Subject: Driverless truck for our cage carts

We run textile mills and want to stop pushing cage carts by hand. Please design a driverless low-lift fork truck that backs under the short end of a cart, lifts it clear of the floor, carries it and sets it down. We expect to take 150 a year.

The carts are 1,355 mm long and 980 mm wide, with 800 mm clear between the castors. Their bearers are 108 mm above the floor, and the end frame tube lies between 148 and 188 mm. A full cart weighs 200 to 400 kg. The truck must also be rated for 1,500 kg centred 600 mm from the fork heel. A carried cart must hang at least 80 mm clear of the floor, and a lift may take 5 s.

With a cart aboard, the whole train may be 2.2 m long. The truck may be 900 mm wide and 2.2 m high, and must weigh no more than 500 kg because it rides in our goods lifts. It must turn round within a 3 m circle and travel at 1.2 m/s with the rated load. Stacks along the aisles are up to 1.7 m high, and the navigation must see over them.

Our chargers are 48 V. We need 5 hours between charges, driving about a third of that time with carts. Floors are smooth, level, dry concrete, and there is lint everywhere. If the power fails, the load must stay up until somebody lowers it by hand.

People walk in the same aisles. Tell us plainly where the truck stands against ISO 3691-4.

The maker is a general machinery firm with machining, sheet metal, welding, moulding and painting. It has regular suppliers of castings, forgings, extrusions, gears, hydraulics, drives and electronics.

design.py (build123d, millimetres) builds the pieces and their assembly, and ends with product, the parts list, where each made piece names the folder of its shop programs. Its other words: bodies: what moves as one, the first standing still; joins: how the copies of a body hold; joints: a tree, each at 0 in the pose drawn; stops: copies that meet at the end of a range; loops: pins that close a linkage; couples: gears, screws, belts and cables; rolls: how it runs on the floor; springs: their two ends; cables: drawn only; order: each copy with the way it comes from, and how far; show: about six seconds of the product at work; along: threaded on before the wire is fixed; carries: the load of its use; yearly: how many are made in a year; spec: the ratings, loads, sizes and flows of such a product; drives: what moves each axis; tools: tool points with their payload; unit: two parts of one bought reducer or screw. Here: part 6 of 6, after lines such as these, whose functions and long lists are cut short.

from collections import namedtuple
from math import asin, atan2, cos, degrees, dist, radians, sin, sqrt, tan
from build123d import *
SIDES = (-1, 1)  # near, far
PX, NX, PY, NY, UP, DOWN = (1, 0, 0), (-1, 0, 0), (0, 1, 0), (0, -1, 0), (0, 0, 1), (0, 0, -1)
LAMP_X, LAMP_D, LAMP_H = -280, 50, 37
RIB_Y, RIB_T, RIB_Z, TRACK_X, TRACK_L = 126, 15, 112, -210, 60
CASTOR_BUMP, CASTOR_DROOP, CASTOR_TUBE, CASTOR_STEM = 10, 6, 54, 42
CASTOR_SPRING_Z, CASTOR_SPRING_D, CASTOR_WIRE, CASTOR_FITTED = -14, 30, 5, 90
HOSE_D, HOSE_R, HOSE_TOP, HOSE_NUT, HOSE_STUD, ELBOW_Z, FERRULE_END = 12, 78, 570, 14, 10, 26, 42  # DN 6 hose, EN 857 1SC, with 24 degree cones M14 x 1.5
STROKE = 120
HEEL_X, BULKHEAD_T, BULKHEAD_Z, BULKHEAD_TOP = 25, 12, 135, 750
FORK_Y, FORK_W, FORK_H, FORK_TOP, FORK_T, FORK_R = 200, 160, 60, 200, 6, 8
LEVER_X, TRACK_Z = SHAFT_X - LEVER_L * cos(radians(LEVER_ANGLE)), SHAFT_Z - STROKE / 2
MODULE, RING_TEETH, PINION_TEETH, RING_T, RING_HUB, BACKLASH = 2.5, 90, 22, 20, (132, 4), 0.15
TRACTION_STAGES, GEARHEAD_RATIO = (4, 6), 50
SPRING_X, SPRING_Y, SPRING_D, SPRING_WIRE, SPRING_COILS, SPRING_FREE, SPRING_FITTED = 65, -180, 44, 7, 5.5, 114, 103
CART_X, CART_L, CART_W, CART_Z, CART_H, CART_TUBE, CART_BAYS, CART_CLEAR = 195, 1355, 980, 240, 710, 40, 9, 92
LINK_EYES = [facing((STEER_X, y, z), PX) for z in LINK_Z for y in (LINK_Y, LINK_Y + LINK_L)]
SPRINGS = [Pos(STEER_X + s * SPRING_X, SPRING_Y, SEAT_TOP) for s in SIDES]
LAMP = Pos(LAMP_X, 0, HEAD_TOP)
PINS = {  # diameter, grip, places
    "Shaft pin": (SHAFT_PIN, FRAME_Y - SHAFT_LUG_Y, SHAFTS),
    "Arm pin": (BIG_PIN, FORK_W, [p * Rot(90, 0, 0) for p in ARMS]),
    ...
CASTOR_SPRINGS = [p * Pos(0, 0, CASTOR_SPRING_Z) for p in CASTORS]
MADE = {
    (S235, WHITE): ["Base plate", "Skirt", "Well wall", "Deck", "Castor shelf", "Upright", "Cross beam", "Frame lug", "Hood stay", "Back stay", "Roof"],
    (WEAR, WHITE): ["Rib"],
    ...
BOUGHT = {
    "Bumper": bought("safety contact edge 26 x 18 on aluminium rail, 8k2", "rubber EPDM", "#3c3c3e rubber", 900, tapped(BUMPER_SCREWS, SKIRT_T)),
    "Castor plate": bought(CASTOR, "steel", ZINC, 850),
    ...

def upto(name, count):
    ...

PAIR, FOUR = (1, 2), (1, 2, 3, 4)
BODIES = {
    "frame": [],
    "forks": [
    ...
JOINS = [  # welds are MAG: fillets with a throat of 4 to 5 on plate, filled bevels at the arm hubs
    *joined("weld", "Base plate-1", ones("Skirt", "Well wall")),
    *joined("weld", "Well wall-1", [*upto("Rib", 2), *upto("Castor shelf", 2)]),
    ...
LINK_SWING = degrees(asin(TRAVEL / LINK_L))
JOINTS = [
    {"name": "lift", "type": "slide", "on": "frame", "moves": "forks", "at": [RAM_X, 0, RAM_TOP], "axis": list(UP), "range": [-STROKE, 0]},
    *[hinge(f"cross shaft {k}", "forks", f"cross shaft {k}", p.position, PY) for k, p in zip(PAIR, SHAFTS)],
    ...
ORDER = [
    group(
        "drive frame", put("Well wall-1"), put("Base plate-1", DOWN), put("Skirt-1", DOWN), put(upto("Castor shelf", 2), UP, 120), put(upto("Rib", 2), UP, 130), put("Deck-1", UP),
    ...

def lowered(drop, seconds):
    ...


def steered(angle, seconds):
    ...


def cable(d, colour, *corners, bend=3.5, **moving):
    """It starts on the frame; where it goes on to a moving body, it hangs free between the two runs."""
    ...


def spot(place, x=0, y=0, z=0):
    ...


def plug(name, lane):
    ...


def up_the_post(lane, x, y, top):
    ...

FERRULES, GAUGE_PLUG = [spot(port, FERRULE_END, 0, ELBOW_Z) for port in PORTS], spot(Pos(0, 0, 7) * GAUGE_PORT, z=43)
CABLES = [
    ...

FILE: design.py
    cable(4, "black", *plug("Lamp", -182), (-182, -20, 860), *up_the_post(-182, -72, -8, 1720), (-116, -9, 1770), (-116, -9, 1842), (-160, -6, 1842), (-225, 0, 1902), (-268, 0, 1902), spot(LAMP, 12, 0, LAMP_H + 12), bend=5),
    # hose, DN 6, 225 bar, least bend radius 75: a U between its two crimped elbows
    cable(HOSE_D, "black", FERRULES[0], *[(x, y, HOSE_TOP) for x, y, _ in FERRULES], FERRULES[1], bend=HOSE_R / HOSE_D),
]

product = {
    "name": "Long-fork driverless cart mover",
    "yearly": 150,
    "pieces": {
        **{name: {"folder": name.lower().replace(" ", "_"), "material": material, "finish": finish} for (material, finish), names in MADE.items() for name in names},
        **BOUGHT,
    },
    "bodies": BODIES,
    "joins": JOINS,
    "joints": JOINTS,
    "stops": [
        {"joint": "lift", "at": 0, "between": ["Cylinder rod-1", "Cylinder barrel-1"]},
        {"joint": "lift", "at": -STROKE, "between": ["Cylinder rod-1", "Cylinder barrel-1"]},
        {"joint": "suspension", "at": LINK_SWING, "between": ["Spring pillar-1", "Spring bracket-1"]},
        {"joint": "suspension", "at": -LINK_SWING, "between": ["Pillar washer-1", "Spring bracket-1"]},
        *[{"joint": f"castor spring {k}", "at": end, "between": [f"Castor stem-{k}", f"Castor plate-{k}"]} for k in PAIR for end in (-CASTOR_DROOP, CASTOR_BUMP)],
    ],
    "loops": [
        *[{"between": ["frame", f"lever roller {k}"], "type": "slot", "at": [LEVER_X, s * (RIB_Y + RIB_T / 2), TRACK_Z], "axis": list(PY), "along": list(PX)} for k, s in zip(PAIR, SIDES)],
        *[{"between": [f"rod {k}", f"arm {k}"], "at": list(p.position), "axis": list(PY)} for k, p in zip(PAIR, PINS["Knuckle pin"][2])],
        {"between": ["upper link", "seat"], "at": list(LINK_EYES[2].position), "axis": list(PX)},
    ],
    "couples": [
        {"follows": "pinion", "drive": "steering", "ratio": -RING_TEETH / PINION_TEETH, "between": ["Pinion-1", "Ring gear-1"]},
        {"follows": "steering rotor", "drive": "pinion", "ratio": GEARHEAD_RATIO, "between": ["Gearhead input-1", "Gearhead output-1"], "unit": True},
        {"follows": "layshaft", "drive": "traction", "ratio": TRACTION_STAGES[1], "between": ["Gearbox layshaft-1", "Gearbox output-1"], "unit": True},
        {"follows": "traction rotor", "drive": "layshaft", "ratio": -TRACTION_STAGES[0], "between": ["Gearbox input-1", "Gearbox layshaft-1"], "unit": True},
    ],
    "springs": [
        *[{"copy": f"Suspension spring-{k}", "from": ["seat", list(p.position)], "to": ["frame", list(spot(p, z=SPRING_FITTED))]} for k, p in zip(PAIR, SPRINGS)],
        *[{"copy": f"Castor spring-{k}", "from": [f"castor stem {k}", list(p.position)], "to": ["frame", list(spot(p, z=CASTOR_FITTED))]} for k, p in zip(PAIR, CASTOR_SPRINGS)],
    ],
    "rolls": {
        "along": list(PX),
        "wheels": [["traction", "Drive tyre-1"], *[[f"roller {k}", f"Roller tread-{k}"] for k in FOUR], *[[f"castor wheel {k}", f"Castor wheel-{k}"] for k in PAIR]],
        "driven_by": "traction",
    },
    "drives": [  # motor x ratio x efficiency: 2.55 x 24 x 0.9; 0.64 x 204.5 x 0.82; 110 and 120 bar on the piston x 0.95
        {"joint": "traction", "by": ["Traction stator-1", "Traction rotor-1"], "rated": 55, "peak": 165, "speed": 750, "brake": True},
        {"joint": "steering", "by": ["Steering motor-1", "Steering rotor-1"], "rated": 105, "peak": 210, "speed": 88},
        {"joint": "lift", "by": ["Cylinder barrel-1", "Cylinder rod-1"], "rated": 20500, "peak": 22400, "speed": 30, "brake": True},  # single acting: weight lowers it, and a check valve, not a brake, holds it
    ],
    # The rating is for a load whose centre is 600 from the heel. A full cart, 200 to 400 kg, has its centre 100 beyond the rollers;
    # the truck weighs each load by its oil pressure, drives a heavier cart more slowly, and sets an overload down again.
    "tools": [{"on": "Fork-1", "at": [HEEL_X + 600, 0, FORK_TOP], "payload_kg": 1500}],
    "carries": [{"on": upto("Fork", 2), "newtons": 14700}],
    "cables": CABLES,
    "order": ORDER,
    "show": [
        {"move": {"traction": 360}, "seconds": 1.2},
        *[lowered(drop, 0.3) for drop in (30, 60, CART_CLEAR, STROKE)],
        {"light": True, "seconds": 0.4},
        *[lowered(drop, 0.3) for drop in (CART_CLEAR, 60, 30, 0)],
        steered(90, 0.7), steered(-45, 0.8), steered(0, 0.4),
        {"move": {"traction": -240}, "seconds": 1.5},
    ],
    "spec": {"grams": 400000, "volts": 48, "run_hours": 5},
}
